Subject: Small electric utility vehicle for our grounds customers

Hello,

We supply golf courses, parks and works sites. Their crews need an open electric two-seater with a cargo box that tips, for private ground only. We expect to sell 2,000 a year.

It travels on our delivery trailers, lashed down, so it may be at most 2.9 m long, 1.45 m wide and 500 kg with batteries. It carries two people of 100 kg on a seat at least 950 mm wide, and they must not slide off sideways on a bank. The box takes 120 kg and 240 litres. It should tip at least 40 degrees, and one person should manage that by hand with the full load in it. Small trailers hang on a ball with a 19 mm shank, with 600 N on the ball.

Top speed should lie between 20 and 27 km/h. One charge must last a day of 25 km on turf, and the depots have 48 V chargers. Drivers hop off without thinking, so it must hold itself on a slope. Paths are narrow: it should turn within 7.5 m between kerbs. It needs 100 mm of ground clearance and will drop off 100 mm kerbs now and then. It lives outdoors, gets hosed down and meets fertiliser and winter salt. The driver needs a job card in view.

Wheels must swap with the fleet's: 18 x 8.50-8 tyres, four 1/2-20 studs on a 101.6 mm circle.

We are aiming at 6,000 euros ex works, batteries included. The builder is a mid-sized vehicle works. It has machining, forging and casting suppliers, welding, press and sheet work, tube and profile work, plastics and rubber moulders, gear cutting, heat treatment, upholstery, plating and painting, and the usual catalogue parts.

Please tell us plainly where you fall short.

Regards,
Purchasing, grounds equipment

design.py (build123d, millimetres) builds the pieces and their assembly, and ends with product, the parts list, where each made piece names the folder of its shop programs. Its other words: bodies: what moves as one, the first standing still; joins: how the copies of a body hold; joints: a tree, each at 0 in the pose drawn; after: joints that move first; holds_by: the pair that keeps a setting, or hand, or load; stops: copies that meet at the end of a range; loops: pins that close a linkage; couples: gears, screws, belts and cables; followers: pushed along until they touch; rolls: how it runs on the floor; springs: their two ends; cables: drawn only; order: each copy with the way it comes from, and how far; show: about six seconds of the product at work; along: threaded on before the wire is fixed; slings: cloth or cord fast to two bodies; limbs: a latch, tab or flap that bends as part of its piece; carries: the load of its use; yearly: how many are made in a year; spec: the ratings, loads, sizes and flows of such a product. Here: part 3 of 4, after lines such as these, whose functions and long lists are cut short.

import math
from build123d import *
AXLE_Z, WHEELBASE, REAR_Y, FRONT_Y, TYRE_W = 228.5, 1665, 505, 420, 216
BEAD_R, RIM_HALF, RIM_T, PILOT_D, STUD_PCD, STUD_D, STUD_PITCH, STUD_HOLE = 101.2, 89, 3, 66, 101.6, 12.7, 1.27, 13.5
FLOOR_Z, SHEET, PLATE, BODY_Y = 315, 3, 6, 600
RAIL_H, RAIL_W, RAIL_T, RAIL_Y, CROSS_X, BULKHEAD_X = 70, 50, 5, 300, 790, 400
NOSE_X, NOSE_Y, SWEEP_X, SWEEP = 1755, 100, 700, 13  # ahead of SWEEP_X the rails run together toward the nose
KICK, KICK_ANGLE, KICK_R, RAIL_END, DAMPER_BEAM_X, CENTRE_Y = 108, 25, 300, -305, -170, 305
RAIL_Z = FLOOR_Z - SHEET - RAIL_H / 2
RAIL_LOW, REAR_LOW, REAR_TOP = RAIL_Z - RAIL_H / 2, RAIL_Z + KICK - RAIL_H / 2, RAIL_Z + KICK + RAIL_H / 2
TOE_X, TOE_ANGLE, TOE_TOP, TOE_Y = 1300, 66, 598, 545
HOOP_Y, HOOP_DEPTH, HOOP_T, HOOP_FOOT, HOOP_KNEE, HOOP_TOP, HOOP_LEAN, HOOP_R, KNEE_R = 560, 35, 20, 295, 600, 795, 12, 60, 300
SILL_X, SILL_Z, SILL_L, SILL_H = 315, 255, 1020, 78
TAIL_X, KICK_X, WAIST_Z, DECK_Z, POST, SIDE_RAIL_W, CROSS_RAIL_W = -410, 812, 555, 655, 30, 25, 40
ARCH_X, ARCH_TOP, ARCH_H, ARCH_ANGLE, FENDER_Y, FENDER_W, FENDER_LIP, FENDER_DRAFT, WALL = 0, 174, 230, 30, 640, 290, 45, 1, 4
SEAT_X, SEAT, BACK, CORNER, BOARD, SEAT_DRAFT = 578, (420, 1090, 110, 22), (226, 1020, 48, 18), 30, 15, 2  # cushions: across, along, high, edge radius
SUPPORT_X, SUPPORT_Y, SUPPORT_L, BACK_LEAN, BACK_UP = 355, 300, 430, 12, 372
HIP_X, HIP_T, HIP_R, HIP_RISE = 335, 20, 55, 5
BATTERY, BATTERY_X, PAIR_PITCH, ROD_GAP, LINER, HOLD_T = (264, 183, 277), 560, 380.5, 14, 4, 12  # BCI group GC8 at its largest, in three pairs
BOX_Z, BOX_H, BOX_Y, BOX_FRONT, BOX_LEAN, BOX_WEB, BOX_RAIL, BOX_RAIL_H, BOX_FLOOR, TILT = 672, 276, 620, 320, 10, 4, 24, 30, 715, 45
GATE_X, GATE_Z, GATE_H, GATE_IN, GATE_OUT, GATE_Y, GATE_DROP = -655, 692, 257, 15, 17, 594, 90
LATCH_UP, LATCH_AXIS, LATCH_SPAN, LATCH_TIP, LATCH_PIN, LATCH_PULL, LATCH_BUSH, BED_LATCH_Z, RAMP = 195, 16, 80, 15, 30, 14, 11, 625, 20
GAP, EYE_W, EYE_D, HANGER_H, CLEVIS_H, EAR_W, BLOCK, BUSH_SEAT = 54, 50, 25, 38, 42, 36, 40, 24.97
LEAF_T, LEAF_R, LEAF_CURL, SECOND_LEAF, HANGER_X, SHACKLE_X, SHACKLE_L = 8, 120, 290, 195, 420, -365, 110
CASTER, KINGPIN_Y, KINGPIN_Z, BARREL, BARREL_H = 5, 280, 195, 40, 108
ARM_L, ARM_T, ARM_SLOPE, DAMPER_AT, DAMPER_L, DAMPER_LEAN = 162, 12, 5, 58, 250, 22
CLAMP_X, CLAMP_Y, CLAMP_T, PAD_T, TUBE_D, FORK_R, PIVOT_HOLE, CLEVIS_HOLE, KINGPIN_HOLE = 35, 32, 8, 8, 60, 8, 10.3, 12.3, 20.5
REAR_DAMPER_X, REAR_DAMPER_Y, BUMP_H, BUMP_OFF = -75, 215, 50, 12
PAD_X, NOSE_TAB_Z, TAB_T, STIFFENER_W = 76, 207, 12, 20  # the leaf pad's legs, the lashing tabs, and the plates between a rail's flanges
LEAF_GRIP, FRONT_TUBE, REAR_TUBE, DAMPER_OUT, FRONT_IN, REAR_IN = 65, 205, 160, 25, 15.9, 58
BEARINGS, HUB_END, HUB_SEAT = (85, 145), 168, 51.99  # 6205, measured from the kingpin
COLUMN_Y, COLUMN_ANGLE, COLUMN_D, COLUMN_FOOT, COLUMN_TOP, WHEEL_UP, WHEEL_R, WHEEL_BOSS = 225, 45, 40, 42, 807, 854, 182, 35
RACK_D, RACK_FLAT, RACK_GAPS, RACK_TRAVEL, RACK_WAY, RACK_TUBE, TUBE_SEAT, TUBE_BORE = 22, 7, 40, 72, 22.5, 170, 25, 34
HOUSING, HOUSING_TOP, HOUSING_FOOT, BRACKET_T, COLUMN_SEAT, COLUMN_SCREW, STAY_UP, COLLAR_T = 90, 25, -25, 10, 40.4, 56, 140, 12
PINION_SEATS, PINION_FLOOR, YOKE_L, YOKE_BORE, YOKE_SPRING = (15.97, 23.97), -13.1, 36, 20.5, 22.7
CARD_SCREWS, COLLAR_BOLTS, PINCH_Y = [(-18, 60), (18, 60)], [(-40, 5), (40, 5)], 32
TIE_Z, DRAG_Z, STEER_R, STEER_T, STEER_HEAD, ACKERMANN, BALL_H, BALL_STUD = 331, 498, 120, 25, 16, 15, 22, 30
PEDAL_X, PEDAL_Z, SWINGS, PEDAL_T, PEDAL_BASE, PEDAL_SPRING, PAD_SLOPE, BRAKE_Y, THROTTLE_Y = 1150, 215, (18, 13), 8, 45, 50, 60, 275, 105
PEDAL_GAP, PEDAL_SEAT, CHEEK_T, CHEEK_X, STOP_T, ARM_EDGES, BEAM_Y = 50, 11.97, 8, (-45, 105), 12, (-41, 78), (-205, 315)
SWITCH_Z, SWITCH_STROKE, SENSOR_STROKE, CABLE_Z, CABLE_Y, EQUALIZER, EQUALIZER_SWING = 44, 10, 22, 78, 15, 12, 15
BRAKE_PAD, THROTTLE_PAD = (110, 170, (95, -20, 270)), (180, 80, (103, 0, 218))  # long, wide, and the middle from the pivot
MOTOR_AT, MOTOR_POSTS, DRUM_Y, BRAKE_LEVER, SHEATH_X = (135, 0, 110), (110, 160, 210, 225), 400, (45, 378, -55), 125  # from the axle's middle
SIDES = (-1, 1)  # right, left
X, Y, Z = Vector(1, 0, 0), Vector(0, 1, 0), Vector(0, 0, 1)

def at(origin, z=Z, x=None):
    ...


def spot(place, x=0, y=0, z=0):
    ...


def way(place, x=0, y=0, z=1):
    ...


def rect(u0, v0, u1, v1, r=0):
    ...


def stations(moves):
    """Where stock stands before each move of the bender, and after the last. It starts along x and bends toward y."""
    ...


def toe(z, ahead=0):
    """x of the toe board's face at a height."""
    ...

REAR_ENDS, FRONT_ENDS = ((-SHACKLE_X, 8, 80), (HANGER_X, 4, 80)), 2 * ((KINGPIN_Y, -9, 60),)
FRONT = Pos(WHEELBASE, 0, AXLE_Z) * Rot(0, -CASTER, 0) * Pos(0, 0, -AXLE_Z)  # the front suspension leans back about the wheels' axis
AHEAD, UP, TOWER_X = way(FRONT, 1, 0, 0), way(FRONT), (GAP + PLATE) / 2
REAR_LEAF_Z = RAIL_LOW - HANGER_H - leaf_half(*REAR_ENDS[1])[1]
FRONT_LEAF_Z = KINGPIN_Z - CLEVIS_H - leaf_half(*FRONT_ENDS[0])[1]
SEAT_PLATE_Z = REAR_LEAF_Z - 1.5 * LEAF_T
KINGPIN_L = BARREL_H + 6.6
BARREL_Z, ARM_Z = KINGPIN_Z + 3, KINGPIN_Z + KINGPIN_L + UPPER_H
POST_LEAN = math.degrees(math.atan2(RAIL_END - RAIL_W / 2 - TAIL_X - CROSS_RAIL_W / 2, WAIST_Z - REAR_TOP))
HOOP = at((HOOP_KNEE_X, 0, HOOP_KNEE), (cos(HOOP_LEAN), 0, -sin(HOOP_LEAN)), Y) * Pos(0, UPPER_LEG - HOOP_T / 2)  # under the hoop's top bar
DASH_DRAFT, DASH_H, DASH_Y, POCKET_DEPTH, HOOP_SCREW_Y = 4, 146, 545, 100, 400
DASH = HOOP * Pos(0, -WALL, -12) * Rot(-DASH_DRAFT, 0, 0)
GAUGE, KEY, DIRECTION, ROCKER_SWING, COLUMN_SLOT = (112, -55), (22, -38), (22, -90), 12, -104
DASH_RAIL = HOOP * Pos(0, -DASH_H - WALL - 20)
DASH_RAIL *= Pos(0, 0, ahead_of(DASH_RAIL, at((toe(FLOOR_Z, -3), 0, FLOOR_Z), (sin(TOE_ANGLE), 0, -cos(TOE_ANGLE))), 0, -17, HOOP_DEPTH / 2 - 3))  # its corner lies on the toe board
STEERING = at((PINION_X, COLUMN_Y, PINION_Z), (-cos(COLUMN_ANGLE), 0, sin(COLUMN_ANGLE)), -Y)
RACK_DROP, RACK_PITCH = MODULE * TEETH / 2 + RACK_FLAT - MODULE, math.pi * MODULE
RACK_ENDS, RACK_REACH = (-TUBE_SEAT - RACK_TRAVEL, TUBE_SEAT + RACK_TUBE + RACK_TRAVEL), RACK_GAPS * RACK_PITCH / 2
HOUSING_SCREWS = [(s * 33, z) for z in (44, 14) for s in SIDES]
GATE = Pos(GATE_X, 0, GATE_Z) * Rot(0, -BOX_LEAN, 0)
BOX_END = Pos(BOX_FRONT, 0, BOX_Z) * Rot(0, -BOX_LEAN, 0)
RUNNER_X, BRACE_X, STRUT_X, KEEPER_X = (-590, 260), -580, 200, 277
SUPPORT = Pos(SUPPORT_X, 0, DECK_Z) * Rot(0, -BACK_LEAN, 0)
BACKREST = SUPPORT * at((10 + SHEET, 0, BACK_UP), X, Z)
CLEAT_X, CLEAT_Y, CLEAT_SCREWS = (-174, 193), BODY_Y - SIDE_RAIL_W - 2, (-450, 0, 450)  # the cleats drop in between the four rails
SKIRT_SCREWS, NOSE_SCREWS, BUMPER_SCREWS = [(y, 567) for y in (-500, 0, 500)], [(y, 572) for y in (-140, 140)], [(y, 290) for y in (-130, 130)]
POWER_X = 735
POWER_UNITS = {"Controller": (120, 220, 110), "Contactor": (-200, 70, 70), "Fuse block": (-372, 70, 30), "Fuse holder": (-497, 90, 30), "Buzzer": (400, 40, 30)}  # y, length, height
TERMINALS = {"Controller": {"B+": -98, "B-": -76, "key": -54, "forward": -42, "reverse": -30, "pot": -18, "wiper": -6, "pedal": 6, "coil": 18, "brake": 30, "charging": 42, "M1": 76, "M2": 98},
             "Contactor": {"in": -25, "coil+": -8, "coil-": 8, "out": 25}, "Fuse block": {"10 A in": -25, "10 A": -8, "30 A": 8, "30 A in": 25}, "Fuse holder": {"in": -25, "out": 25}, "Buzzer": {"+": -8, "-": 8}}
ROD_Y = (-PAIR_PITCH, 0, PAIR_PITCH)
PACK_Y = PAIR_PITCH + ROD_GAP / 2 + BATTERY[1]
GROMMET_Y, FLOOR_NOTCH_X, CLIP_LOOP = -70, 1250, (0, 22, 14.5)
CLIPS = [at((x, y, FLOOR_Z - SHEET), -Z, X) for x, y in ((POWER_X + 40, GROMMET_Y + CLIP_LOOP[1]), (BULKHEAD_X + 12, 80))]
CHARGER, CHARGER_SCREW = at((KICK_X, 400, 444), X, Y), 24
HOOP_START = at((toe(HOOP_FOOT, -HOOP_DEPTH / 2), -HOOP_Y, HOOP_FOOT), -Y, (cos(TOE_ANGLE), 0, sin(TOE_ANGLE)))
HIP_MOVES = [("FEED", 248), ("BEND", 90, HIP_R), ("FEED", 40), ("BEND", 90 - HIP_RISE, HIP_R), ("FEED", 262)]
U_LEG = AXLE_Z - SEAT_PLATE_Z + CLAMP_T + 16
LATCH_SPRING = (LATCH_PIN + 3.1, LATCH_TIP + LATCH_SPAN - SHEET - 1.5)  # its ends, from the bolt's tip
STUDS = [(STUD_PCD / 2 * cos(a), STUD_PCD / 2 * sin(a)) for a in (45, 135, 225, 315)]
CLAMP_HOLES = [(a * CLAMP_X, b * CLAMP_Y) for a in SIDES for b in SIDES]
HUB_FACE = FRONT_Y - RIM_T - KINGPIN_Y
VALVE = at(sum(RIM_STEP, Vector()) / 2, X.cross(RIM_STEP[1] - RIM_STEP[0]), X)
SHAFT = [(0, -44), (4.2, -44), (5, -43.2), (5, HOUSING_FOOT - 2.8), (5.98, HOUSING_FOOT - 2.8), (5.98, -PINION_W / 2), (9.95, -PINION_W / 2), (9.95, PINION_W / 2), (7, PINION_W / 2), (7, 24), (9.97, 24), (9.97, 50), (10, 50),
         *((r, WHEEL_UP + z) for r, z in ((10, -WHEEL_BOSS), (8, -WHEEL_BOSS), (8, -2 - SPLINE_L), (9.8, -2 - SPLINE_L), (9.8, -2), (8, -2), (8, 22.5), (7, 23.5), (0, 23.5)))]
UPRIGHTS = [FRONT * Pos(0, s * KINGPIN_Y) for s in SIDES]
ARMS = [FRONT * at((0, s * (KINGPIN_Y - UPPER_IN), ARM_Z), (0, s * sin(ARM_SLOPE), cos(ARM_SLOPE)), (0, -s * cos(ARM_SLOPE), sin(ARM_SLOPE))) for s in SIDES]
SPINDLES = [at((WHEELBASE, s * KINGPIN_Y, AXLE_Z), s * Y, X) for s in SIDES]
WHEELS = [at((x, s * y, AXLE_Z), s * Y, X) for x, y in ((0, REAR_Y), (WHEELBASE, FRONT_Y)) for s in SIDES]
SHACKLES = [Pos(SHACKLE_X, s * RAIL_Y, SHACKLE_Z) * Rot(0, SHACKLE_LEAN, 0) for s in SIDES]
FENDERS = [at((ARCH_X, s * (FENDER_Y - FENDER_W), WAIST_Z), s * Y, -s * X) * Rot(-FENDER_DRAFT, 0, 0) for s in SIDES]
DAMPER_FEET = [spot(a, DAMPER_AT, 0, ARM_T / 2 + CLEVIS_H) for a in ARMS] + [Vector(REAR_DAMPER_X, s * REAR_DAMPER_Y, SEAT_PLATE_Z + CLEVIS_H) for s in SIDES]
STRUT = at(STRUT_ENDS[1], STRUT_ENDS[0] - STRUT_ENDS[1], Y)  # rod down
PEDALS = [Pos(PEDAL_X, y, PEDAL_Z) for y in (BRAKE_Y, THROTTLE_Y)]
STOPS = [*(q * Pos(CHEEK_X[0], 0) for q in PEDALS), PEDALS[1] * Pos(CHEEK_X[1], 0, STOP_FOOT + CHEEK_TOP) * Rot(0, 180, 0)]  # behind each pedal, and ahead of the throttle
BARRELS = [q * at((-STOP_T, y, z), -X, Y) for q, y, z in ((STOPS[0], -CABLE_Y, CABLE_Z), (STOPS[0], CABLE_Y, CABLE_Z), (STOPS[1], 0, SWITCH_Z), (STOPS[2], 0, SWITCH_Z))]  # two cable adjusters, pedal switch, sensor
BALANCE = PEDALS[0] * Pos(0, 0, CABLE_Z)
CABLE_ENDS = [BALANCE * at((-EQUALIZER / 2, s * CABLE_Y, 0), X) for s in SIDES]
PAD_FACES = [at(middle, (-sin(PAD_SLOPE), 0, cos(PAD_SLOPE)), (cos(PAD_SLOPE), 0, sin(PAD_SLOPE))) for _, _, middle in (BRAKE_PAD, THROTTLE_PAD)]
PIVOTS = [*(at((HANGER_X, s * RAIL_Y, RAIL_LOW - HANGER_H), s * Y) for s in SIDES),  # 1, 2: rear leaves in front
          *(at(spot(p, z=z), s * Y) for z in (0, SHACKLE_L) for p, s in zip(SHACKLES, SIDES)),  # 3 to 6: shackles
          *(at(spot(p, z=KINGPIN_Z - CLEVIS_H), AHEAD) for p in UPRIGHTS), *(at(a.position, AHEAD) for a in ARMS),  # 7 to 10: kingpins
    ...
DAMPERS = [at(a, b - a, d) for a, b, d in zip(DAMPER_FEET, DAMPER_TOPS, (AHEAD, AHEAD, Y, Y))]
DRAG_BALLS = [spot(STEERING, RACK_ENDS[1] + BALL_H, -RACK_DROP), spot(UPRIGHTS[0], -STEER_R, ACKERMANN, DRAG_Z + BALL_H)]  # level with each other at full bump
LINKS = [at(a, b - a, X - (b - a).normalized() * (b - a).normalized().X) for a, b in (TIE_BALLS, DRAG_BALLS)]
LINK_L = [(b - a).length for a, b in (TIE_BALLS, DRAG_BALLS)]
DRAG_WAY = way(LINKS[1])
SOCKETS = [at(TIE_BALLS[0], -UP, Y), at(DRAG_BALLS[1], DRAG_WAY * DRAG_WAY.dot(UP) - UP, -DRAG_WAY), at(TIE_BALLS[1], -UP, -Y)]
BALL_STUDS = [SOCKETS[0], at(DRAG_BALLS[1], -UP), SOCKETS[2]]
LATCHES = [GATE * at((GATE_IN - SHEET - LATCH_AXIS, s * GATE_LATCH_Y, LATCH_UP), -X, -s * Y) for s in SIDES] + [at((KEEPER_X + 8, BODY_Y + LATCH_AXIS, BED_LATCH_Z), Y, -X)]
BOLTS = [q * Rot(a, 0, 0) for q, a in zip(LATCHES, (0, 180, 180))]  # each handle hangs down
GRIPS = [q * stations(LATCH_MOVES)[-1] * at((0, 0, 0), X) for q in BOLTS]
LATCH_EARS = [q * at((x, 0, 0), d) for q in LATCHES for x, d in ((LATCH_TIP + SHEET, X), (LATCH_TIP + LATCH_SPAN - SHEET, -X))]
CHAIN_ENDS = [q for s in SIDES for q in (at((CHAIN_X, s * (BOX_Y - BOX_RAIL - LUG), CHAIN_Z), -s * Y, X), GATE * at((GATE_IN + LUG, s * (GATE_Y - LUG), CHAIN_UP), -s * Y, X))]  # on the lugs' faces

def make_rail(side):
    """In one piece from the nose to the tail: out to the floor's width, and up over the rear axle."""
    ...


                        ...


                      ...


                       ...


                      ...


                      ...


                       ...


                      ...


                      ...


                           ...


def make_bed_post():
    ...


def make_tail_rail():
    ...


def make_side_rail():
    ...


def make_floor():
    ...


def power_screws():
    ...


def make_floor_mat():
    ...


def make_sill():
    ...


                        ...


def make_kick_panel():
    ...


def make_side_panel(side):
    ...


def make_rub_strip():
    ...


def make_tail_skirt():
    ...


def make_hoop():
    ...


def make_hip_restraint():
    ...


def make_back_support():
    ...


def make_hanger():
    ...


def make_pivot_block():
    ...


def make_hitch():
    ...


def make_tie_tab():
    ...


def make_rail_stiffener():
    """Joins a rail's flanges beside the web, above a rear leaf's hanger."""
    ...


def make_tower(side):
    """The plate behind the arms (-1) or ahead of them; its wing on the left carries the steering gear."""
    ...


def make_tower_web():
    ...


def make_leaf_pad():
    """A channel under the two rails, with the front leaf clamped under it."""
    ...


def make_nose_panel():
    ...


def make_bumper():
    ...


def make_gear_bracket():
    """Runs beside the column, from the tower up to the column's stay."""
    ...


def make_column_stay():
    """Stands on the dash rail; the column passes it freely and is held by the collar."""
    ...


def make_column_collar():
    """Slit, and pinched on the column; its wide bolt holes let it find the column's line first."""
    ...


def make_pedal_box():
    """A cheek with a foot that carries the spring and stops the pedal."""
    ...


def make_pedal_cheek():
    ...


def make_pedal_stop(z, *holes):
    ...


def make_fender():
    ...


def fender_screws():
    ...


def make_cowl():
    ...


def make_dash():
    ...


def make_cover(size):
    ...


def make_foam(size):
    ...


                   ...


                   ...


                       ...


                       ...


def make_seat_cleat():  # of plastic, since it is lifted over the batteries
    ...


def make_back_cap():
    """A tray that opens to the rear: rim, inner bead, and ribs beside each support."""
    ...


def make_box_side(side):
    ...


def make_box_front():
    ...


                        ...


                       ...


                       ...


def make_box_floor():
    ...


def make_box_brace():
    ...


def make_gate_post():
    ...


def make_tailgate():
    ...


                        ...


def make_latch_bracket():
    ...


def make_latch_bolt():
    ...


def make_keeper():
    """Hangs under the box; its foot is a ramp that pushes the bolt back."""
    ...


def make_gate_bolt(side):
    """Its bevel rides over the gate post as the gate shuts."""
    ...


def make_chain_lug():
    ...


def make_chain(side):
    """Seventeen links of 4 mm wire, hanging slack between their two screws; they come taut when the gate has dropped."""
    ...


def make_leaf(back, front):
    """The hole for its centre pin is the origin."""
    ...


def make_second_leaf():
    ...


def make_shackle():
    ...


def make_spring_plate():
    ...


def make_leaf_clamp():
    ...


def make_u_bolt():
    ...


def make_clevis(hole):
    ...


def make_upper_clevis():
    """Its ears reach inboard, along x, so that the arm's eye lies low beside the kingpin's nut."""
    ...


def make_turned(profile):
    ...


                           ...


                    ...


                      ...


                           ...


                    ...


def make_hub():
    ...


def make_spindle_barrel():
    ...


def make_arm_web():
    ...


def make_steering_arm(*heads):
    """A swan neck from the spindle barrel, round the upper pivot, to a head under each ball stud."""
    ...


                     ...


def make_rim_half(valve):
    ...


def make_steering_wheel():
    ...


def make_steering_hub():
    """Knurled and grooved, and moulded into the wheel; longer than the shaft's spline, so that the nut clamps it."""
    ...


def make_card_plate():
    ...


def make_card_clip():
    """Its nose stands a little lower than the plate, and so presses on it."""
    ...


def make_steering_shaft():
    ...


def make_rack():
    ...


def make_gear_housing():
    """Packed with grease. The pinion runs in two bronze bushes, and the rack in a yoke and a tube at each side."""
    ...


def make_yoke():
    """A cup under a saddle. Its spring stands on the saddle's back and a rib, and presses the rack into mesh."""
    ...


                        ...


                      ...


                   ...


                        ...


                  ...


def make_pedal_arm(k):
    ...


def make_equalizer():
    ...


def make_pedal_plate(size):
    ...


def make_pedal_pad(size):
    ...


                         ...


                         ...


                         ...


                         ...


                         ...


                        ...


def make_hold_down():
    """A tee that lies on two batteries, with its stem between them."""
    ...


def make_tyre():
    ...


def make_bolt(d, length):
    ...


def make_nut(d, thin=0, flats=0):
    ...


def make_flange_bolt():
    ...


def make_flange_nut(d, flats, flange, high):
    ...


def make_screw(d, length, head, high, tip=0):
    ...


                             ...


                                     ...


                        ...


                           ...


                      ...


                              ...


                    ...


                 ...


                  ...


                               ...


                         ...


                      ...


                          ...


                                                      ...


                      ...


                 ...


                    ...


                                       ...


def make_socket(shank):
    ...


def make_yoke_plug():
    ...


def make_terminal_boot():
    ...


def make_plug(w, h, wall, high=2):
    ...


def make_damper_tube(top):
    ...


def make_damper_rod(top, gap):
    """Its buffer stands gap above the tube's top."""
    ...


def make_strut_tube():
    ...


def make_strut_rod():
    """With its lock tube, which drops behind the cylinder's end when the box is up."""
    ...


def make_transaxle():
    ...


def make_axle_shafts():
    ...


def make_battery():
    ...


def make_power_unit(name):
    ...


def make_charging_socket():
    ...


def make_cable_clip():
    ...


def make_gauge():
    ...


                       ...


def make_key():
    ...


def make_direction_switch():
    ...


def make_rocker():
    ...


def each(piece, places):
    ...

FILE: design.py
ACROSS, UPRIGHT = Rot(0, 0, 90), Rot(0, -90, 0)  # lay a sawn length along y, or stand it along z
POST_Y, SIDE_Y, RAIL_MID = BODY_Y - POST / 2, BODY_Y - SIDE_RAIL_W / 2, (DECK_Z + WAIST_Z) / 2
HIPS = [at((HIP_X, s * SIDE_Y, DECK_Z + HIP_T / 2), -Y, X) for s in SIDES]
STAYS = [h * stations(HIP_MOVES)[-1] * at((HIP_T / 2, 0, -s * HIP_T / 2), X, s * Z) for h, s in zip(HIPS, SIDES)]

REAR_BEAMS = [Pos(RAIL_END - RAIL_W / 2, 0, REAR_LOW + RAIL_H / 2), Pos(DAMPER_BEAM_X, 0, REAR_TOP + RAIL_H / 2)]

CENTRE_BEAM, PEDAL_BEAM = [Pos(x + RAIL_W / 2, 0, RAIL_LOW - RAIL_H / 2) for x in (CROSS_X, PEDAL_X + CHEEK_X[1])]
BEAM_ENDS = [q * at((0, y, 0), Y * y, X) for q, ends in (*((q, (-RAIL_Y - RAIL_W / 2, RAIL_Y + RAIL_W / 2)) for q in REAR_BEAMS), (PEDAL_BEAM, BEAM_Y), (CENTRE_BEAM, (-CENTRE_Y, CENTRE_Y))) for y in ends]
BUMP_STOPS = [Pos(0, s * (RAIL_Y + BUMP_OFF), REAR_LOW) for s in SIDES]
CUSHION = Pos(SEAT_X, 0, DECK_Z)
WHEEL = STEERING * Pos(0, 0, WHEEL_UP)
RACK_PLACE = STEERING * Pos(0, -RACK_DROP)
RACK_TUBES = [RACK_PLACE * at((s * TUBE_SEAT, 0, 0), s * X) for s in SIDES]
YOKE, COLLAR = RACK_PLACE * at((0, -YOKE_L, 0), Y, X), STEERING * Pos(0, 0, STAY_UP + PLATE)
ROCKER = DASH * Pos(*DIRECTION, 2)
LEAF_CLAMP, PAD_TOP = [FRONT * Pos(0, 0, FRONT_LEAF_Z + z) for z in (-LEAF_T / 2, LEAF_T / 2 + PAD_T)]
BATTERIES = [Pos(BATTERY_X, y + s * (BATTERY[1] + ROD_GAP) / 2, FLOOR_Z) for y in ROD_Y for s in SIDES]

POLES = [q * at((95 * s * (-1) ** (k + 1), 0, BATTERY[2] + 20), Z, s * Y if 0 <= k + s < 6 else X) for k, q in enumerate(BATTERIES) for s in SIDES]  # plus, minus of each; x is the way its cable leaves
BATTERY_TOP = FLOOR_Z + BATTERY[2]
TRAY_SIDES = [Pos(BATTERY_X, 0, FLOOR_Z) * Rot(0, 0, a) * Pos(-PACK_Y, BATTERY[0] / 2) for a in (90, -90)]
TRAY_ENDS = [Pos(BATTERY_X, 0, FLOOR_Z) * Rot(0, 0, a) * Pos(20 - BATTERY[0] / 2, PACK_Y) for a in (180, 0)]
BOLT_HEAD, NUT_SEAT = Pos(0, 0, GAP / 2 + PLATE), Pos(0, 0, -GAP / 2 - PLATE) * Rot(180, 0, 0)
U_BOLTS = [(s * RAIL_Y + b * CLAMP_Y) for s in SIDES for b in SIDES]
PANEL_SCREWS = [*(f * q for f in FENDERS for q in fender_screws()),  # 1 to 4
                *(at((TAIL_X - 2, y, z), -X) for y, z in SKIRT_SCREWS),  # 5 to 7
                *(at((NOSE_X + SHEET + WALL, y, z), X) for y, z in NOSE_SCREWS),  # 8, 9
                *(CUSHION * at((x, y, -3), -Z) for x, y in seat_screws()),  # 10 to 15
                *power_screws(),  # 16 to 25
                *(p * Pos(50, 0, -PEDAL_BASE) for p in PEDALS),  # 26, 27: they centre the pedal springs
                *(WHEEL * Pos(x, y, 27.8) for x, y in CARD_SCREWS),  # 28, 29
                *(CHARGER * Pos(s * CHARGER_SCREW, 0, 4) for s in SIDES), *(q * Pos(0, 0, 1.5) for q in CLIPS)]  # 30 to 33
JAM_NUTS = [LINKS[k] * at((0, 0, z), d) for k in (1, 0) for z, d in ((50, Z), (LINK_L[k] - 50, -Z))]

if __name__ == "__main__":
    assembly = Compound(children=[
        at((NOSE_X, -NOSE_Y, RAIL_Z), Y, -X) * make_rail(-1),  # Right rail-1
        at((NOSE_X, NOSE_Y, RAIL_Z), Y, -X) * make_rail(1),  # Left rail-1
        CENTRE_BEAM * Pos(0, -CENTRE_Y) * ACROSS * make_centre_beam(),  # Centre beam-1
        *each(make_rear_beam(), [q * Pos(0, -RAIL_Y - RAIL_W / 2) * ACROSS for q in REAR_BEAMS]),  # Rear beam
        *each(make_plug(RAIL_W, RAIL_H, 4), BEAM_ENDS),  # Beam cap
        make_floor(),  # Floor-1
        Pos(0, 0, FLOOR_Z) * make_floor_mat(),  # Floor mat-1
        *each(make_sill(), [Pos(SILL_X + SILL_L * (s > 0), s * (BODY_Y + 15), SILL_Z) * Rot(0, 0, 90 + 90 * s) for s in SIDES]),  # Sill
        *each(make_sill_bumper(), [Pos(SILL_X, s * (FENDER_Y - 20), SILL_Z + SILL_H) * Rot(0, 90 - ARCH_ANGLE, 0) * Pos(10, 0, -20) for s in SIDES]),  # Sill bumper
        *each(make_bed_post(), [Pos(RAIL_END - RAIL_W / 2, s * (RAIL_Y - 5), REAR_TOP) * Rot(0, -POST_LEAN, 0) for s in SIDES]),  # Bed post
        Pos(TAIL_X + CROSS_RAIL_W / 2, POST - BODY_Y, RAIL_MID) * ACROSS * make_tail_rail(),  # Tail rail-1
        Pos(KICK_X - CROSS_RAIL_W / 2, POST - BODY_Y, RAIL_MID) * ACROSS * make_kick_rail(),  # Kick rail-1
        Pos(BULKHEAD_X - 27, SIDE_RAIL_W - BODY_Y, DECK_Z - 20) * ACROSS * make_seat_rail(),  # Seat rail-1
        *each(make_side_rail(), [Pos(0, s * SIDE_Y, RAIL_MID) for s in SIDES]),  # Side rail
        *each(make_front_post(), [Pos(KICK_X - POST / 2, s * POST_Y, FLOOR_Z) * UPRIGHT for s in SIDES]),  # Front post
        *each(make_rear_post(), [Pos(TAIL_X + POST / 2, s * POST_Y, WAIST_Z) * UPRIGHT for s in SIDES]),  # Rear post
        *each(make_plug(POST, POST, 2.5, 4), [Pos(x, s * POST_Y, DECK_Z) for x in (KICK_X - POST / 2, TAIL_X + POST / 2) for s in SIDES]),  # Post cap
        Pos(KICK_X, 0, FLOOR_Z) * ACROSS * make_kick_panel(),  # Kick panel-1
        Pos(0, -BODY_Y, FLOOR_Z) * make_side_panel(-1),  # Right panel-1
        Pos(0, BODY_Y, FLOOR_Z) * make_side_panel(1),  # Left panel-1
        *each(make_rub_strip(), [Pos(0, s * (BODY_Y + 2), WAIST_Z) for s in SIDES]),  # Rub strip
        make_tail_skirt(),  # Tail skirt-1
        *each(make_fender(), FENDERS),  # Fender
        HOOP_START * make_hoop(),  # Hoop-1
        *each(make_dash_rail(), [DASH_RAIL * at((HOOP_T / 2 - HOOP_Y, 0, 0), Y, X), Pos(toe(540, -HOOP_DEPTH / 2), HOOP_T / 2 - HOOP_Y, 540) * Rot(0, 90 - TOE_ANGLE, 0) * ACROSS]),  # Dash rail
        *each(make_hip_restraint(), HIPS),  # Hip restraint
        *each(make_restraint_stay(), STAYS),  # Restraint stay
        *each(make_plug(HIP_T, HIP_T, 2), [q * UPRIGHT for q in STAYS]),  # Stay cap
        *each(make_back_support(), [SUPPORT * Pos(0, s * SUPPORT_Y) for s in SIDES]),  # Back support
        *each(make_hanger(), [at(PIVOTS[k].position - d * HANGER_H, d, d.cross(Y)) for k, d in ((0, -Z), (1, -Z), (20, X), (21, X), (22, Z), (12, -Z), (13, -Z), (23, -Z))]),  # Hanger
        *each(make_pivot_block(), [Pos(PIVOTS[k].position) for k in (4, 5, 12, 13)]),  # Pivot block
        Pos(RAIL_END - RAIL_W, 0, REAR_LOW) * make_hitch(),  # Hitch-1
        *each(make_tie_tab(), [*(Pos(RAIL_END - RAIL_W, s * (RAIL_Y - 4), REAR_LOW + RAIL_T) for s in SIDES), *(FRONT * Pos(PAD_X + PAD_T / 2, s * NOSE_Y, NOSE_TAB_Z) * Rot(0, 0, 180) for s in SIDES)]),  # Tie tab
        *each(make_rail_stiffener(), [Pos(HANGER_X - PLATE / 2, s * RAIL_Y + d * (RAIL_T + STIFFENER_W) / 2, RAIL_Z) for d in SIDES for s in SIDES]),  # Rail stiffener
        FRONT * Pos(-TOWER_X, 0) * make_tower(-1),  # Rear tower-1
        FRONT * Pos(TOWER_X, 0) * make_tower(1),  # Front tower-1
        *each(make_tower_web(), [FRONT * Pos(0, y, z) * Rot(a, 0, 0) for y, z, a in ((0, 330, 0), (-204, 462, 0), (204, 462, 0), (208, 568, -90))]),  # Tower web
        FRONT * make_leaf_pad(),  # Leaf pad-1
        Pos(NOSE_X, 0) * make_nose_panel(),  # Nose panel-1
        at((NOSE_X + SHEET, 0, BUMPER_SCREWS[0][1]), X, Y) * make_bumper(),  # Bumper-1
        STEERING * make_gear_bracket(),  # Gear bracket-1
        STEERING * Pos(0, 0, STAY_UP) * make_column_stay(),  # Column stay-1
        *each(make_pedal_box(), PEDALS),  # Pedal box
        *each(make_pedal_cheek(), PEDALS),  # Pedal cheek
        STOPS[0] * make_pedal_stop(CABLE_Z, -CABLE_Y, CABLE_Y),  # Brake stop-1
        *each(make_pedal_stop(SWITCH_Z, 0), STOPS[1:]),  # Throttle stop
        PEDAL_BEAM * Pos(0, BEAM_Y[0]) * ACROSS * make_pedal_beam(),  # Pedal beam-1
        make_cowl(),  # Cowl-1
        DASH * make_dash(),  # Dash-1
        CUSHION * make_seat_board(),  # Seat board-1
        CUSHION * make_foam(SEAT),  # Seat foam-1
        CUSHION * make_cover(SEAT),  # Seat cover-1
        *each(make_seat_cleat(), [CUSHION * at((x, 0, 0), -Z, -s * Y) for x, s in zip(CLEAT_X, SIDES)]),  # Seat cleat
        BACKREST * make_back_board(),  # Back board-1
        BACKREST * make_foam(BACK),  # Back foam-1
        BACKREST * make_cover(BACK),  # Back cover-1
        BACKREST * Rot(180, 0, 0) * make_back_cap(),  # Back cap-1
        Pos(0, -BOX_Y, BOX_Z) * make_box_side(-1),  # Right box side-1
        Pos(0, BOX_Y, BOX_Z) * make_box_side(1),  # Left box side-1
        BOX_END * Pos(0, 0, 4) * ACROSS * make_box_front(),  # Box front-1
        *each(make_corner_post(), [BOX_END * at((3, s * (BOX_Y + 3), 4 + (BOX_H - 2) * (s < 0)), -s * Y, s * Z) for s in SIDES]),  # Corner post
        Pos(0, 0, BOX_FLOOR - SHEET) * make_box_floor(),  # Box floor-1
        *each(make_box_runner(), [Pos(RUNNER_X[0], s * RAIL_Y, BOX_Z + 20) for s in SIDES]),  # Box runner
        *each(make_box_bearer(), [Pos(x + s * 20, BOX_WEB - BOX_Y, BOX_Z + 20) * ACROSS for x, s in zip(RUNNER_X, SIDES)]),  # Box bearer
        *each(make_box_brace(), [Pos(BRACE_X, s * (BOX_Y - BOX_WEB), BOX_FLOOR) * Rot(0, 0, 90 + 90 * s) for s in SIDES]),  # Box brace
        *each(make_gate_post(), [GATE * Pos(0, s * (BOX_Y - (BOX_RAIL + BOX_WEB) / 2)) for s in SIDES]),  # Gate post
        Pos(KEEPER_X, BODY_Y + LATCH_AXIS, BED_LATCH_Z) * make_keeper(),  # Keeper-1
        GATE * make_tailgate(),  # Tailgate-1
        *each(make_gate_sleeve(), [GATE * Pos(0, s * GATE_Y) * Rot(0, 0, 90 * s) for s in SIDES]),  # Gate sleeve
        *each(make_screw(8, 45, 14, 4.4), [GATE * at((0, s * (BOX_Y + 1.5), 0), s * Y) for s in SIDES]),  # Gate screw
        *each(make_latch_bracket(), LATCHES),  # Latch bracket
        *each(make_flanged_bush(8.3, LATCH_BUSH + 0.08, SHEET, 14, 1.5), LATCH_EARS),  # Latch bush
        BOLTS[0] * make_gate_bolt(-1),  # Right gate bolt-1
        BOLTS[1] * make_gate_bolt(1),  # Left gate bolt-1
        BOLTS[2] * make_latch_bolt(),  # Latch bolt-1
        *each(make_grip(), GRIPS),  # Latch grip
        *each(make_latch_spring(), [q * at((LATCH_SPRING[0], 0, 0), X) for q in LATCHES]),  # Latch spring
        *each(make_washer(8.4, 16, 1.6), [q * at((LATCH_PIN + 1.5, 0, 0), X) for q in LATCHES]),  # Latch washer
        *each(make_turned(rect(0, 0, 1.5, 24)), [q * Pos(LATCH_PIN, 0, 0.5 - LATCH_AXIS) for q in LATCHES]),  # Latch pin
        make_chain(-1),  # Right chain-1
        make_chain(1),  # Left chain-1
        *each(make_chain_lug(), CHAIN_ENDS),  # Chain lug
        *each(make_shoulder_screw(), CHAIN_ENDS),  # Chain screw
        *each(make_foot(22, BOX_Z - DECK_Z), [at((RUNNER_X[1] + 20, s * SIDE_Y, DECK_Z), -Z) for s in SIDES]),  # Bed bumper
        *each(make_bump_stop(), BUMP_STOPS),  # Bump stop
        *each(make_nut(6), [q * Pos(0, 0, RAIL_T) for q in BUMP_STOPS]),  # Bump nut
        STRUT * make_strut_tube(),  # Strut tube-1
        STRUT * make_strut_rod(),  # Strut rod-1
        *each(make_leaf(*REAR_ENDS), [Pos(0, s * RAIL_Y, REAR_LEAF_Z) for s in SIDES]),  # Rear leaf
        *each(make_second_leaf(), [Pos(0, s * RAIL_Y, REAR_LEAF_Z - LEAF_T) for s in SIDES]),  # Second leaf
        FRONT * Pos(0, 0, FRONT_LEAF_Z) * ACROSS * make_leaf(*FRONT_ENDS),  # Front leaf-1
        *each(make_shackle(), [q * Pos(0, s * (GAP + PLATE) / 2) for q in SHACKLES for s in SIDES]),  # Shackle

        *each(make_spring_plate(), [Pos(0, s * RAIL_Y, SEAT_PLATE_Z - CLAMP_T / 2) * Rot(90 + 90 * s, 0, 0) for s in SIDES]),  # Spring plate
        LEAF_CLAMP * make_leaf_clamp(),  # Leaf clamp-1
        *each(make_turned(rect(0, 0, 4, 32)), [*(Pos(0, s * RAIL_Y, SEAT_PLATE_Z - CLAMP_T) for s in SIDES), LEAF_CLAMP * Pos(0, 0, -CLAMP_T)]),  # Centre pin
        *each(make_u_bolt(), [at((-CLAMP_X, y, AXLE_Z - U_LEG), Y, Z) for y in U_BOLTS]),  # U-bolt
        *each(make_kingpin_clevis(), [q * at((0, 0, KINGPIN_Z), -Z, Y) for q in UPRIGHTS]),  # Kingpin clevis
        *each(make_upper_clevis(), [q * at((0, 0, KINGPIN_Z + KINGPIN_L), Z, -s * Y) for q, s in zip(UPRIGHTS, SIDES)]),  # Upper clevis

        *each(make_clevis(CLEVIS_HOLE), [*(a * Pos(DAMPER_AT, 0, ARM_T / 2) for a in ARMS), *(Pos(q - Z * CLEVIS_H) for q in DAMPER_FEET[2:])]),  # Clevis
        *each(make_kingpin(), [q * Pos(0, 0, KINGPIN_Z) for q in UPRIGHTS]),  # Kingpin
        *each(make_spindle_barrel(), [q * Pos(0, 0, BARREL_Z) for q in UPRIGHTS]),  # Spindle barrel
        *each(make_flanged_bush(20, 25, 25, 32, 3), [q * at((0, 0, z), d) for q in UPRIGHTS for z, d in ((BARREL_Z, -Z), (BARREL_Z + BARREL_H, Z))]),  # Kingpin bush
        *each(make_grease_nipple(), [q * at((BARREL / 2, 0, BARREL_Z + BARREL_H / 2), X) for q in UPRIGHTS]),  # Grease nipple
        *each(make_stub_axle(), SPINDLES),  # Stub axle
        UPRIGHTS[0] * Pos(0, ACKERMANN) * make_drag_arm(),  # Drag arm-1
        UPRIGHTS[1] * Pos(0, -ACKERMANN) * make_steering_arm(TIE_Z),  # Steering arm-1
        *each(make_arm_web(), ARMS),  # Arm web
        *each(make_arm_eye(), [a * Pos(x, -EYE_W / 2) * ACROSS for a in ARMS for x in (0, ARM_L)]),  # Arm eye
        *each(make_damper_tube(FRONT_TUBE), DAMPERS[:2]),  # Front damper
        *each(make_damper_rod(FRONT_TUBE, FRONT_IN), DAMPERS[:2]),  # Front damper rod
        *each(make_damper_tube(REAR_TUBE), DAMPERS[2:]),  # Rear damper
        *each(make_damper_rod(REAR_TUBE, REAR_IN), DAMPERS[2:]),  # Rear damper rod
        *each(make_bush(18.1, EYE_D + 1, GAP / 2 - 0.25), PIVOTS[:12]),  # Pivot bush
        *each(make_washer(10.1, 18, GAP, -GAP / 2), PIVOTS[:12]),  # Bush sleeve
        *each(make_bush(10.3, EYE_D, GAP / 2 - 0.5), PIVOTS[12:14]),  # Hinge bush
        *each(make_flange_bolt(), [q * BOLT_HEAD for q in PIVOTS]),  # Pivot bolt
        *each(make_flange_nut(10, 15, 22, 11.4), [q * NUT_SEAT for q in PIVOTS]),  # Pivot nut
        *each(make_bolt(10, 40), [LEAF_CLAMP * at((x, y, -CLAMP_T), -Z) for x, y in CLAMP_HOLES]),  # Clamp bolt
        *each(make_nut(10), [*(PAD_TOP * Pos(x, y) for x, y in CLAMP_HOLES), *(at((s * CLAMP_X, y, SEAT_PLATE_Z - CLAMP_T), -Z) for y in U_BOLTS for s in SIDES)]),  # Clamp nut
        *each(make_nut(12), [q * Pos(0, 0, KINGPIN_Z + KINGPIN_L + PLATE) for q in UPRIGHTS]),  # Kingpin nut
        *each(make_hub(), SPINDLES),  # Hub
        *each(make_washer(25, 33.6, 15), [q * Pos(0, 0, z) for q in SPINDLES for z in BEARINGS]),  # Inner ring
        *each(make_washer(34.2, 52, 15), [q * Pos(0, 0, z) for q in SPINDLES for z in BEARINGS]),  # Outer ring
        *each(make_bearing_spacer(), [q * Pos(0, 0, BEARINGS[0] + 15) * UPRIGHT for q in SPINDLES]),  # Bearing spacer
        *each(make_washer(17, 30, 6), [q * Pos(0, 0, BEARINGS[1] + 15) for q in SPINDLES]),  # Spindle washer
        *each(make_nut(16), [q * Pos(0, 0, BEARINGS[1] + 21) for q in SPINDLES]),  # Spindle nut
        *each(make_hub_cap(), [q * Pos(0, 0, HUB_END) for q in SPINDLES]),  # Hub cap
        *each(make_stud(), [q * Pos(x, y, HUB_FACE) for q in SPINDLES for x, y in STUDS]),  # Stud
        *each(make_rim_half(True), WHEELS),  # Outer rim
        *each(make_rim_half(False), [q * Rot(180, 0, 0) for q in WHEELS]),  # Inner rim
        *each(make_tyre(), WHEELS),  # Tyre
        *each(make_valve(), [q * VALVE for q in WHEELS]),  # Valve
        *each(make_flange_nut(STUD_D, 19, 25, 14), [q * Pos(x, y, RIM_T) for q in WHEELS for x, y in STUDS]),  # Wheel nut
        Pos(0, 0, AXLE_Z) * make_transaxle(),  # Transaxle-1
        Pos(0, 0, AXLE_Z) * make_axle_shafts(),  # Axle shafts-1
        STEERING * make_gear_housing(),  # Gear housing-1
        STEERING * Pos(0, 0, PINION_FLOOR) * make_flanged_bush(12, 16, 11, 20, 2),  # Lower bush-1
        STEERING * Pos(0, 0, COLUMN_FOOT - 20) * make_washer(20, 24, 20),  # Upper bush-1
        *each(make_rack_tube(), RACK_TUBES),  # Rack tube
        RACK_TUBES[0] * Pos(0, 0, RACK_TUBE) * make_tube_plug(),  # Tube plug-1
        RACK_TUBES[1] * Pos(0, 0, RACK_TUBE - 30) * make_washer(RACK_D, 28, 25),  # Rack bush-1
        RACK_TUBES[1] * Pos(0, 0, RACK_TUBE - 5) * make_washer(RACK_D, 28, 4.5),  # Rack wiper-1
        YOKE * make_yoke(),  # Yoke-1
        YOKE * Pos(0, 0, -0.2) * make_yoke_spring(),  # Yoke spring-1
        YOKE * at((0, 0, -0.2), -Z) * make_yoke_plug(),  # Yoke plug-1
        *each(make_bolt(8, 25), [STEERING * at((x, HOUSING_TOP + BRACKET_T, z), Y) for x, z in HOUSING_SCREWS]),  # Housing screw
        STEERING * at((-COLUMN_D / 2 - 15.9, 0, COLUMN_SCREW), -X) * make_turned(rect(0, -16, 3, 0)),  # Column screw-1
        STEERING * make_steering_shaft(),  # Steering shaft-1
        STEERING * at((0, 0, HOUSING_FOOT - 0.3), -Z) * make_washer(13, 24, 2.5),  # Thrust washer-1
        STEERING * at((0, 0, SHAFT[3][1]), -Z) * make_washer(10.5, 20, 2),  # Pinion washer-1
        STEERING * at((0, 0, SHAFT[3][1] - 2), -Z) * make_nut(10),  # Pinion nut-1
        STEERING * make_column(),  # Column-1
        COLLAR * make_column_collar(),  # Column collar-1
        *each(make_washer(8.4, 16, 1.6), [COLLAR * Pos(x, y, COLLAR_T) for x, y in COLLAR_BOLTS]),  # Collar washer
        *each(make_bolt(8, 35), [COLLAR * Pos(x, y, COLLAR_T + 1.6) for x, y in COLLAR_BOLTS]),  # Collar bolt
        *each(make_nut(8), [COLLAR * at((x, y, -PLATE), -Z) for x, y in COLLAR_BOLTS]),  # Collar nut
        COLLAR * at((-14, PINCH_Y, COLLAR_T / 2), -X) * make_screw(6, 40, 10, 6),  # Pinch screw-1
        COLLAR * at((14, PINCH_Y, COLLAR_T / 2), X) * make_nut(6),  # Pinch nut-1
        STEERING * Pos(0, 0, COLUMN_TOP) * make_column_bush(),  # Column bush-1
        WHEEL * make_steering_wheel(),  # Steering wheel-1
        WHEEL * make_steering_hub(),  # Steering hub-1
        WHEEL * make_washer(17, 30, 3),  # Steering washer-1
        WHEEL * Pos(0, 0, 3) * make_nut(16),  # Steering nut-1
        WHEEL * Pos(0, 0, 24) * make_card_plate(),  # Card plate-1
        WHEEL * Pos(0, 0, 27) * make_card_clip(),  # Card clip-1
        RACK_PLACE * make_rack(),  # Rack-1
        RACK_PLACE * at((RACK_ENDS[0], 0, 0), -X) * make_washer(13, 24, 2.5),  # Rack washer-1
        RACK_PLACE * at((RACK_ENDS[0] - 2.5, 0, 0), -X) * make_bolt(12, 16),  # Rack screw-1
        at(DRAG_BALLS[0], Y) * make_ball_stud(12, 34, 15),  # Rack ball-1
        at(DRAG_BALLS[0], -DRAG_WAY) * make_socket(-Z),  # Rack socket-1
        *each(make_ball_stud(10, 19, BALL_STUD), BALL_STUDS[:2]),  # Ball stud
        *each(make_socket(X), SOCKETS[:2]),  # Ball socket
        BALL_STUDS[2] * make_ball_stud(10, 19, BALL_STUD),  # Left-hand stud-1
        SOCKETS[2] * make_socket(X),  # Left-hand socket-1
        *each(make_nut(10), [q * Pos(0, 0, BALL_H + STEER_HEAD) for q in BALL_STUDS]),  # Ball nut
        LINKS[0] * Pos(0, 0, 30) * UPRIGHT * make_link(0),  # Tie rod-1
        LINKS[1] * Pos(0, 0, 30) * UPRIGHT * make_link(1),  # Drag link-1
        *each(make_nut(12, 6), JAM_NUTS[:3]),  # Jam nut
        JAM_NUTS[3] * make_nut(12, 6),  # Left-hand nut-1
        PEDALS[0] * make_pedal_arm(0),  # Brake arm-1
        PEDALS[1] * make_pedal_arm(1),  # Throttle arm-1
        PEDALS[0] * PAD_FACES[0] * make_pedal_plate(BRAKE_PAD),  # Brake plate-1
        PEDALS[1] * PAD_FACES[1] * make_pedal_plate(THROTTLE_PAD),  # Throttle plate-1
        PEDALS[0] * PAD_FACES[0] * make_pedal_pad(BRAKE_PAD),  # Brake pad-1
        PEDALS[1] * PAD_FACES[1] * make_pedal_pad(THROTTLE_PAD),  # Throttle pad-1
        *each(make_washer(10.1, 12, PEDAL_T, -PEDAL_T / 2), PIVOTS[24:]),  # Pedal bush
        *each(make_pedal_spacer(), [q * Pos(0, s * (PEDAL_T / 2 + 0.4)) * Rot(0, 0, 90 * s) for q in PEDALS for s in SIDES]),  # Pedal spacer
        *each(make_pedal_spring(), [q * Pos(50, 0, -PEDAL_BASE) for q in PEDALS]),  # Pedal spring
        BALANCE * make_equalizer(),  # Equalizer-1
        BALANCE * Pos(0, 0, -14) * make_turned(rect(0, 0, 2.5, 28)),  # Equalizer pin-1
        *each(make_cable_end(), CABLE_ENDS),  # Cable end
        *each(make_nut(6), [q * Pos(0, 0, EQUALIZER) for q in CABLE_ENDS]),  # Cable nut
        *each(make_nipple(7, 35), BARRELS[:2]),  # Cable adjuster
        BARRELS[2] * make_nipple(6.1, 35),  # Pedal switch-1
        BARRELS[2] * make_plunger(ARM_EDGES[0] - CHEEK_X[0]),  # Switch plunger-1
        BARRELS[3] * make_nipple(6.1, 55),  # Throttle sensor-1
        BARRELS[3] * make_plunger(CHEEK_X[1] - ARM_EDGES[1]),  # Sensor plunger-1
        *each(make_nut(12, 6), BARRELS),  # Barrel nut
        *each(make_battery_rail(), TRAY_SIDES),  # Battery rail
        *each(make_battery_stop(), TRAY_ENDS),  # Battery stop
        *each(make_liner(2 * PACK_Y), TRAY_SIDES),  # Rail liner
        *each(make_liner(BATTERY[0] - 40), TRAY_ENDS),  # Stop liner
        *each(make_battery(), BATTERIES),  # Battery
        *each(make_terminal_boot(), POLES),  # Terminal boot
        *each(make_hold_down(), [Pos(BATTERY_X, y, BATTERY_TOP) for y in ROD_Y]),  # Hold-down
        *each(make_turned(rect(0, -320, 4, 0)), [Pos(BATTERY_X, y, BATTERY_TOP + HOLD_T + 14) for y in ROD_Y]),  # Battery rod
        *each(make_nut(8), [at((BATTERY_X, y, z), d) for z, d in ((FLOOR_Z - SHEET, -Z), (BATTERY_TOP + HOLD_T, Z)) for y in ROD_Y]),  # Battery nut
        Pos(POWER_X, POWER_UNITS["Controller"][0], FLOOR_Z) * make_power_unit("Controller"),  # Controller-1
        Pos(POWER_X, POWER_UNITS["Contactor"][0], FLOOR_Z) * make_power_unit("Contactor"),  # Contactor-1
        Pos(POWER_X, POWER_UNITS["Fuse block"][0], FLOOR_Z) * make_power_unit("Fuse block"),  # Fuse block-1
        Pos(POWER_X, POWER_UNITS["Fuse holder"][0], FLOOR_Z) * make_power_unit("Fuse holder"),  # Fuse holder-1
        Pos(POWER_X, POWER_UNITS["Buzzer"][0], FLOOR_Z) * make_power_unit("Buzzer"),  # Buzzer-1
        Pos(POWER_X, GROMMET_Y, FLOOR_Z) * make_grommet(),  # Grommet-1
        CHARGER * make_charging_socket(),  # Charging socket-1
        *each(make_cable_clip(), CLIPS),  # Cable clip
        DASH * Pos(*GAUGE) * make_gauge(),  # Gauge-1
        DASH * Pos(*KEY) * make_key_switch(),  # Key switch-1
        DASH * Pos(*KEY) * make_key(),  # Key-1
        DASH * Pos(*KEY, SHEET) * make_nut(16, 8),  # Key nut-1
        DASH * Pos(*DIRECTION) * make_direction_switch(),  # Direction switch-1
        ROCKER * make_rocker(),  # Rocker-1
        *each(make_tapping(4.8, 19), [HOOP * at((s * HOOP_SCREW_Y, -WALL - SHEET, 3), -Y) for s in SIDES]),  # Hoop screw
        *each(make_tapping(4.8, 13), PANEL_SCREWS),  # Panel screw

        *each(make_tapping(4.8, 19), [at((NOSE_X + SHEET + 8, y, z), X) for y, z in BUMPER_SCREWS]),  # Bumper screw
        *each(make_tapping(4.8, 38), [BACKREST * at((x, y, -SHEET - 20), -Z) for x, y in back_screws()]),  # Back screw
    ])


def n(name, first=1, last=None):
    """Copies of a piece by number."""
    return [f"{name}-{k}" for k in range(first, (last or first) + 1)]


def two(name): return n(name, 1, 2)
def pivot_set(first, last): return n("Pivot bolt", first, last) + n("Pivot nut", first, last)
def sleeved(k): return n("Bush sleeve", k) + pivot_set(k, k)
def latch_set(k): return [LATCH_BOLTS[k - 1], *(f"Latch {part}-{k}" for part in ("washer", "pin", "grip"))]
def wheel_set(k): return [f"{name}-{k}" for name in ("Outer rim", "Inner rim", "Tyre", "Valve")] + n("Wheel nut", 4 * k - 3, 4 * k)

def put(side, *names, travel=120):
    return [{"put": [name], "from": side, "travel": travel} for group in names for name in group]


def fit(names, places, travel=40, side=(0, 0, 1)):
    """Each copy comes along an axis of its own place."""
    return [step for name, place in zip(names, places) for step in put(way(place, *side), [name], travel=travel)]


def bushes(side, *numbers):
    return [route(n("Pivot bush", k) + n("Bush sleeve", k), side * 60) for k in numbers]


def pin(*numbers):
    return [step for k in numbers for step in fit(n("Pivot bolt", k), [PIVOTS[k - 1]], 82) + fit(n("Pivot nut", k), [PIVOTS[k - 1]], 17, (0, 0, -1))]


def screws(first, last):
    return fit(n("Panel screw", first, last), PANEL_SCREWS[first - 1:last], 15)


def group(name, first, *steps):
    return [{"group": name, "steps": [{"put": first}, *(step for run in steps for step in run)]}]


def joined(how, *pairs):
    """Pairs of lists; a list of one goes with every copy of the other."""
    return [[a, b, how] for first, second in pairs for a, b in zip(first * (len(second) // len(first) or 1), second * (len(first) // len(second) or 1))]


def made(material, finish, *names, **more):
    return {name: {"folder": name.lower().replace(" ", "_").replace("-", "_"), "material": material, "finish": finish, **more} for name in names}


def bought(what, finish="zinc steel", material="steel", **more):
    return {"bought": what, "finish": finish, "material": material, **more}


def thread(male, d, pitch, start, end):
    return {"male": male, "d": d, "pitch": pitch, "from": start, "to": end}


def hinge(name, on, place, axis, **more):
    return {"name": name, "type": "hinge", "on": on, "moves": name, "at": place, "axis": axis, **more}


def suspension(k, s):
    """One side's joints."""
    side = HAND[k - 1]
    dampers = [(f"{side} front damper", f"{side} arm", DAMPERS[k - 1], FRONT_TUBE, FRONT_IN), (f"{side} rear damper", "rear axle", DAMPERS[k + 1], REAR_TUBE, REAR_IN)]
    return [hinge(f"{side} rear leaf", "rear axle", (-LEAF_GRIP, s * RAIL_Y, REAR_LEAF_Z), Y, flexes=f"Rear leaf-{k}", range=[-17, 8]), hinge(f"{side} shackle", f"{side} rear leaf", PIVOTS[1 + k].position, Y),
            hinge(f"{side} arm", "frame", PIVOTS[9 + k].position, s * AHEAD), hinge(f"{side} kingpin", f"{side} arm", PIVOTS[7 + k].position, AHEAD),
            *(hinge(name, on, q.position, way(q, 1, 0, 0)) for name, on, q, *_ in dampers),
            *({"name": f"{name} rod", "type": "slide", "on": name, "moves": f"{name} rod", "at": spot(q, z=top), "axis": way(q), "range": [-stroke, DAMPER_OUT]} for name, _, q, top, stroke in dampers)]


def suspension_loops(k):
    side = HAND[k - 1]
    return [{"between": pair, "at": PIVOTS[j + k].position, "axis": way(PIVOTS[j + k])} for j, pair in (
        (3, [f"{side} shackle", "frame"]), (5, [f"{side} kingpin", f"{side} front leaf"]), (17, [f"{side} front damper rod", "frame"]), (19, [f"{side} rear damper rod", "frame"]))]


def lead(d, *points):
    """A cable through (place, direction), with the body as a third where it isn't the frame."""
    return {"d": d, "finish": "black rubber", "through": [[*(body or ["frame"]), place, direction] for place, direction, *body in points]}


def jumper(a, b, d):
    """A cable in an arc from one terminal to another."""
    return lead(d, (a, Z), (b, -Z))


def post(name, terminal):
    y, _, high = POWER_UNITS[name]
    return Vector(POWER_X, y + TERMINALS[name][terminal], FLOOR_Z + high + 14)


def from_pack(pole, terminal):
    return lead(10, (pole.position, X), (spot(pole, 40), X), ((POWER_X, (3 * pole.position.Y + terminal.Y) / 4, 560), Y * (terminal.Y - pole.position.Y) - Z * 200), (terminal, -Z))


def to_terminal(start, terminal, dy):
    """A control wire, on from its start: under the floor, through the clip, up through the grommet, and down on a terminal."""
    return lead(2.5, *start, ((1000, 20 + dy, 280), -X), (spot(CLIPS[0], *CLIP_LOOP) + Y * dy, -X), *(((POWER_X, GROMMET_Y + dy, FLOOR_Z + z), Z) for z in (0, 110)),
                (((terminal + (POWER_X, GROMMET_Y, 0)) / 2 + Z * (480 - terminal.Z / 2)), Y * (terminal.Y - GROMMET_Y)), (terminal, -Z))


def to_motor(k, terminal):
    """From the controller down through the grommet, back through the clip, and in a slack bow to the motor (0, 1) or its parking brake (2, 3)."""
    d, dy, y = 10 if k < 2 else 2.5, (-5, 5, -11.5, 11.5)[k], MOTOR_POSTS[k]
    return lead(d, (post("Controller", terminal), Z), ((POWER_X, GROMMET_Y + 50, 490 + 10 * k), -Y), *(((POWER_X, GROMMET_Y + dy, FLOOR_Z + z), -Z) for z in (35, -25)), (spot(CLIPS[1], *CLIP_LOOP) + Y * dy, -X),
                ((270, y, 470), Z - X), (Vector(MOTOR_AT) + (0, y, AXLE_Z + 103), -Z, "rear axle"))


def from_dash(place, depth, dx):
    return [(spot(DASH, place[0] + dx, place[1], depth), way(DASH)), ((1510, 20 + dx, 620), -Z), ((1330, 20 + dx, 290), -X)]


def brake_cable(k, s):
    """In its sheath from the adjuster, outside the left rail and under the frame, to the lug at a drum."""
    across = [((600, 0, 215), -Y)] * (s < 0)
    return lead(5, (spot(CABLE_ENDS[k], z=-12), -X, "equalizer"), (spot(BARRELS[k], z=-STOP_T), -X), (spot(BARRELS[k], z=35), -X), ((960, 325 + s * CABLE_Y, 285), Y / 3 - X), ((780, 350 + s * CABLE_Y, 225), -X), *across,
                ((420, s * BRAKE_LEVER[1], 200), -X), *(((x, s * BRAKE_LEVER[1], AXLE_Z + BRAKE_LEVER[2]), -X, "rear axle") for x in (SHEATH_X, BRAKE_LEVER[0] + 7)))


def corner_steps(k, s):
    """One front corner with its hub: k counts the side, s is its sign."""
    out, pair = s * Y, (2 * k - 1, 2 * k)
    return [*group(f"kingpin {k}", n("Kingpin clevis", k), put(-UP, n("Kingpin", k), travel=160)), *put(out, [f"@kingpin {k}"]), *pin(6 + k),
            *group(f"spindle {k}", n("Spindle barrel", k), put(out, n("Stub axle", k)), put(-AHEAD, [STEERING_ARMS[k - 1]]),
                   put(-UP, n("Kingpin bush", pair[0])), put(UP, n("Kingpin bush", pair[1])), put(AHEAD, n("Grease nipple", k))),
            *put(UP, [f"@spindle {k}"], n("Upper clevis", k), n("Kingpin nut", k), travel=145),
            *group(f"arm {k}", n("Arm web", k), put(AHEAD, n("Arm eye", *pair)), fit(n("Clevis", k), [ARMS[k - 1]]), bushes(AHEAD, 8 + k, 10 + k)),
            route([f"@arm {k}"], UP * 20, (UP / 2 + out) * 250), *put(AHEAD, n("Pivot bolt", 8 + k), travel=82), route(n("Pivot nut", 8 + k), AHEAD * -14.5, UP * 120),
            route(n("Pivot bolt", 10 + k), AHEAD * -82, X * -50, out * -70), *put(AHEAD, n("Pivot nut", 10 + k), travel=17),
            route(n("Front damper", k) + n("Front damper rod", k), way(DAMPERS[k - 1], z=300)), *pin(14 + k, 18 + k),
            *group(f"hub {k}", n("Hub", k), put(-out, n("Stud", 4 * k - 3, 4 * k)), [{"put": n("Inner ring", pair[0]) + n("Outer ring", pair[0]), "from": -out, "travel": 40}],
                   put(out, n("Bearing spacer", k)), [{"put": n("Inner ring", pair[1]) + n("Outer ring", pair[1]), "from": out, "travel": 40}]),
            *put(out, [f"@hub {k}"], n("Spindle washer", k), n("Spindle nut", k), n("Hub cap", k))]
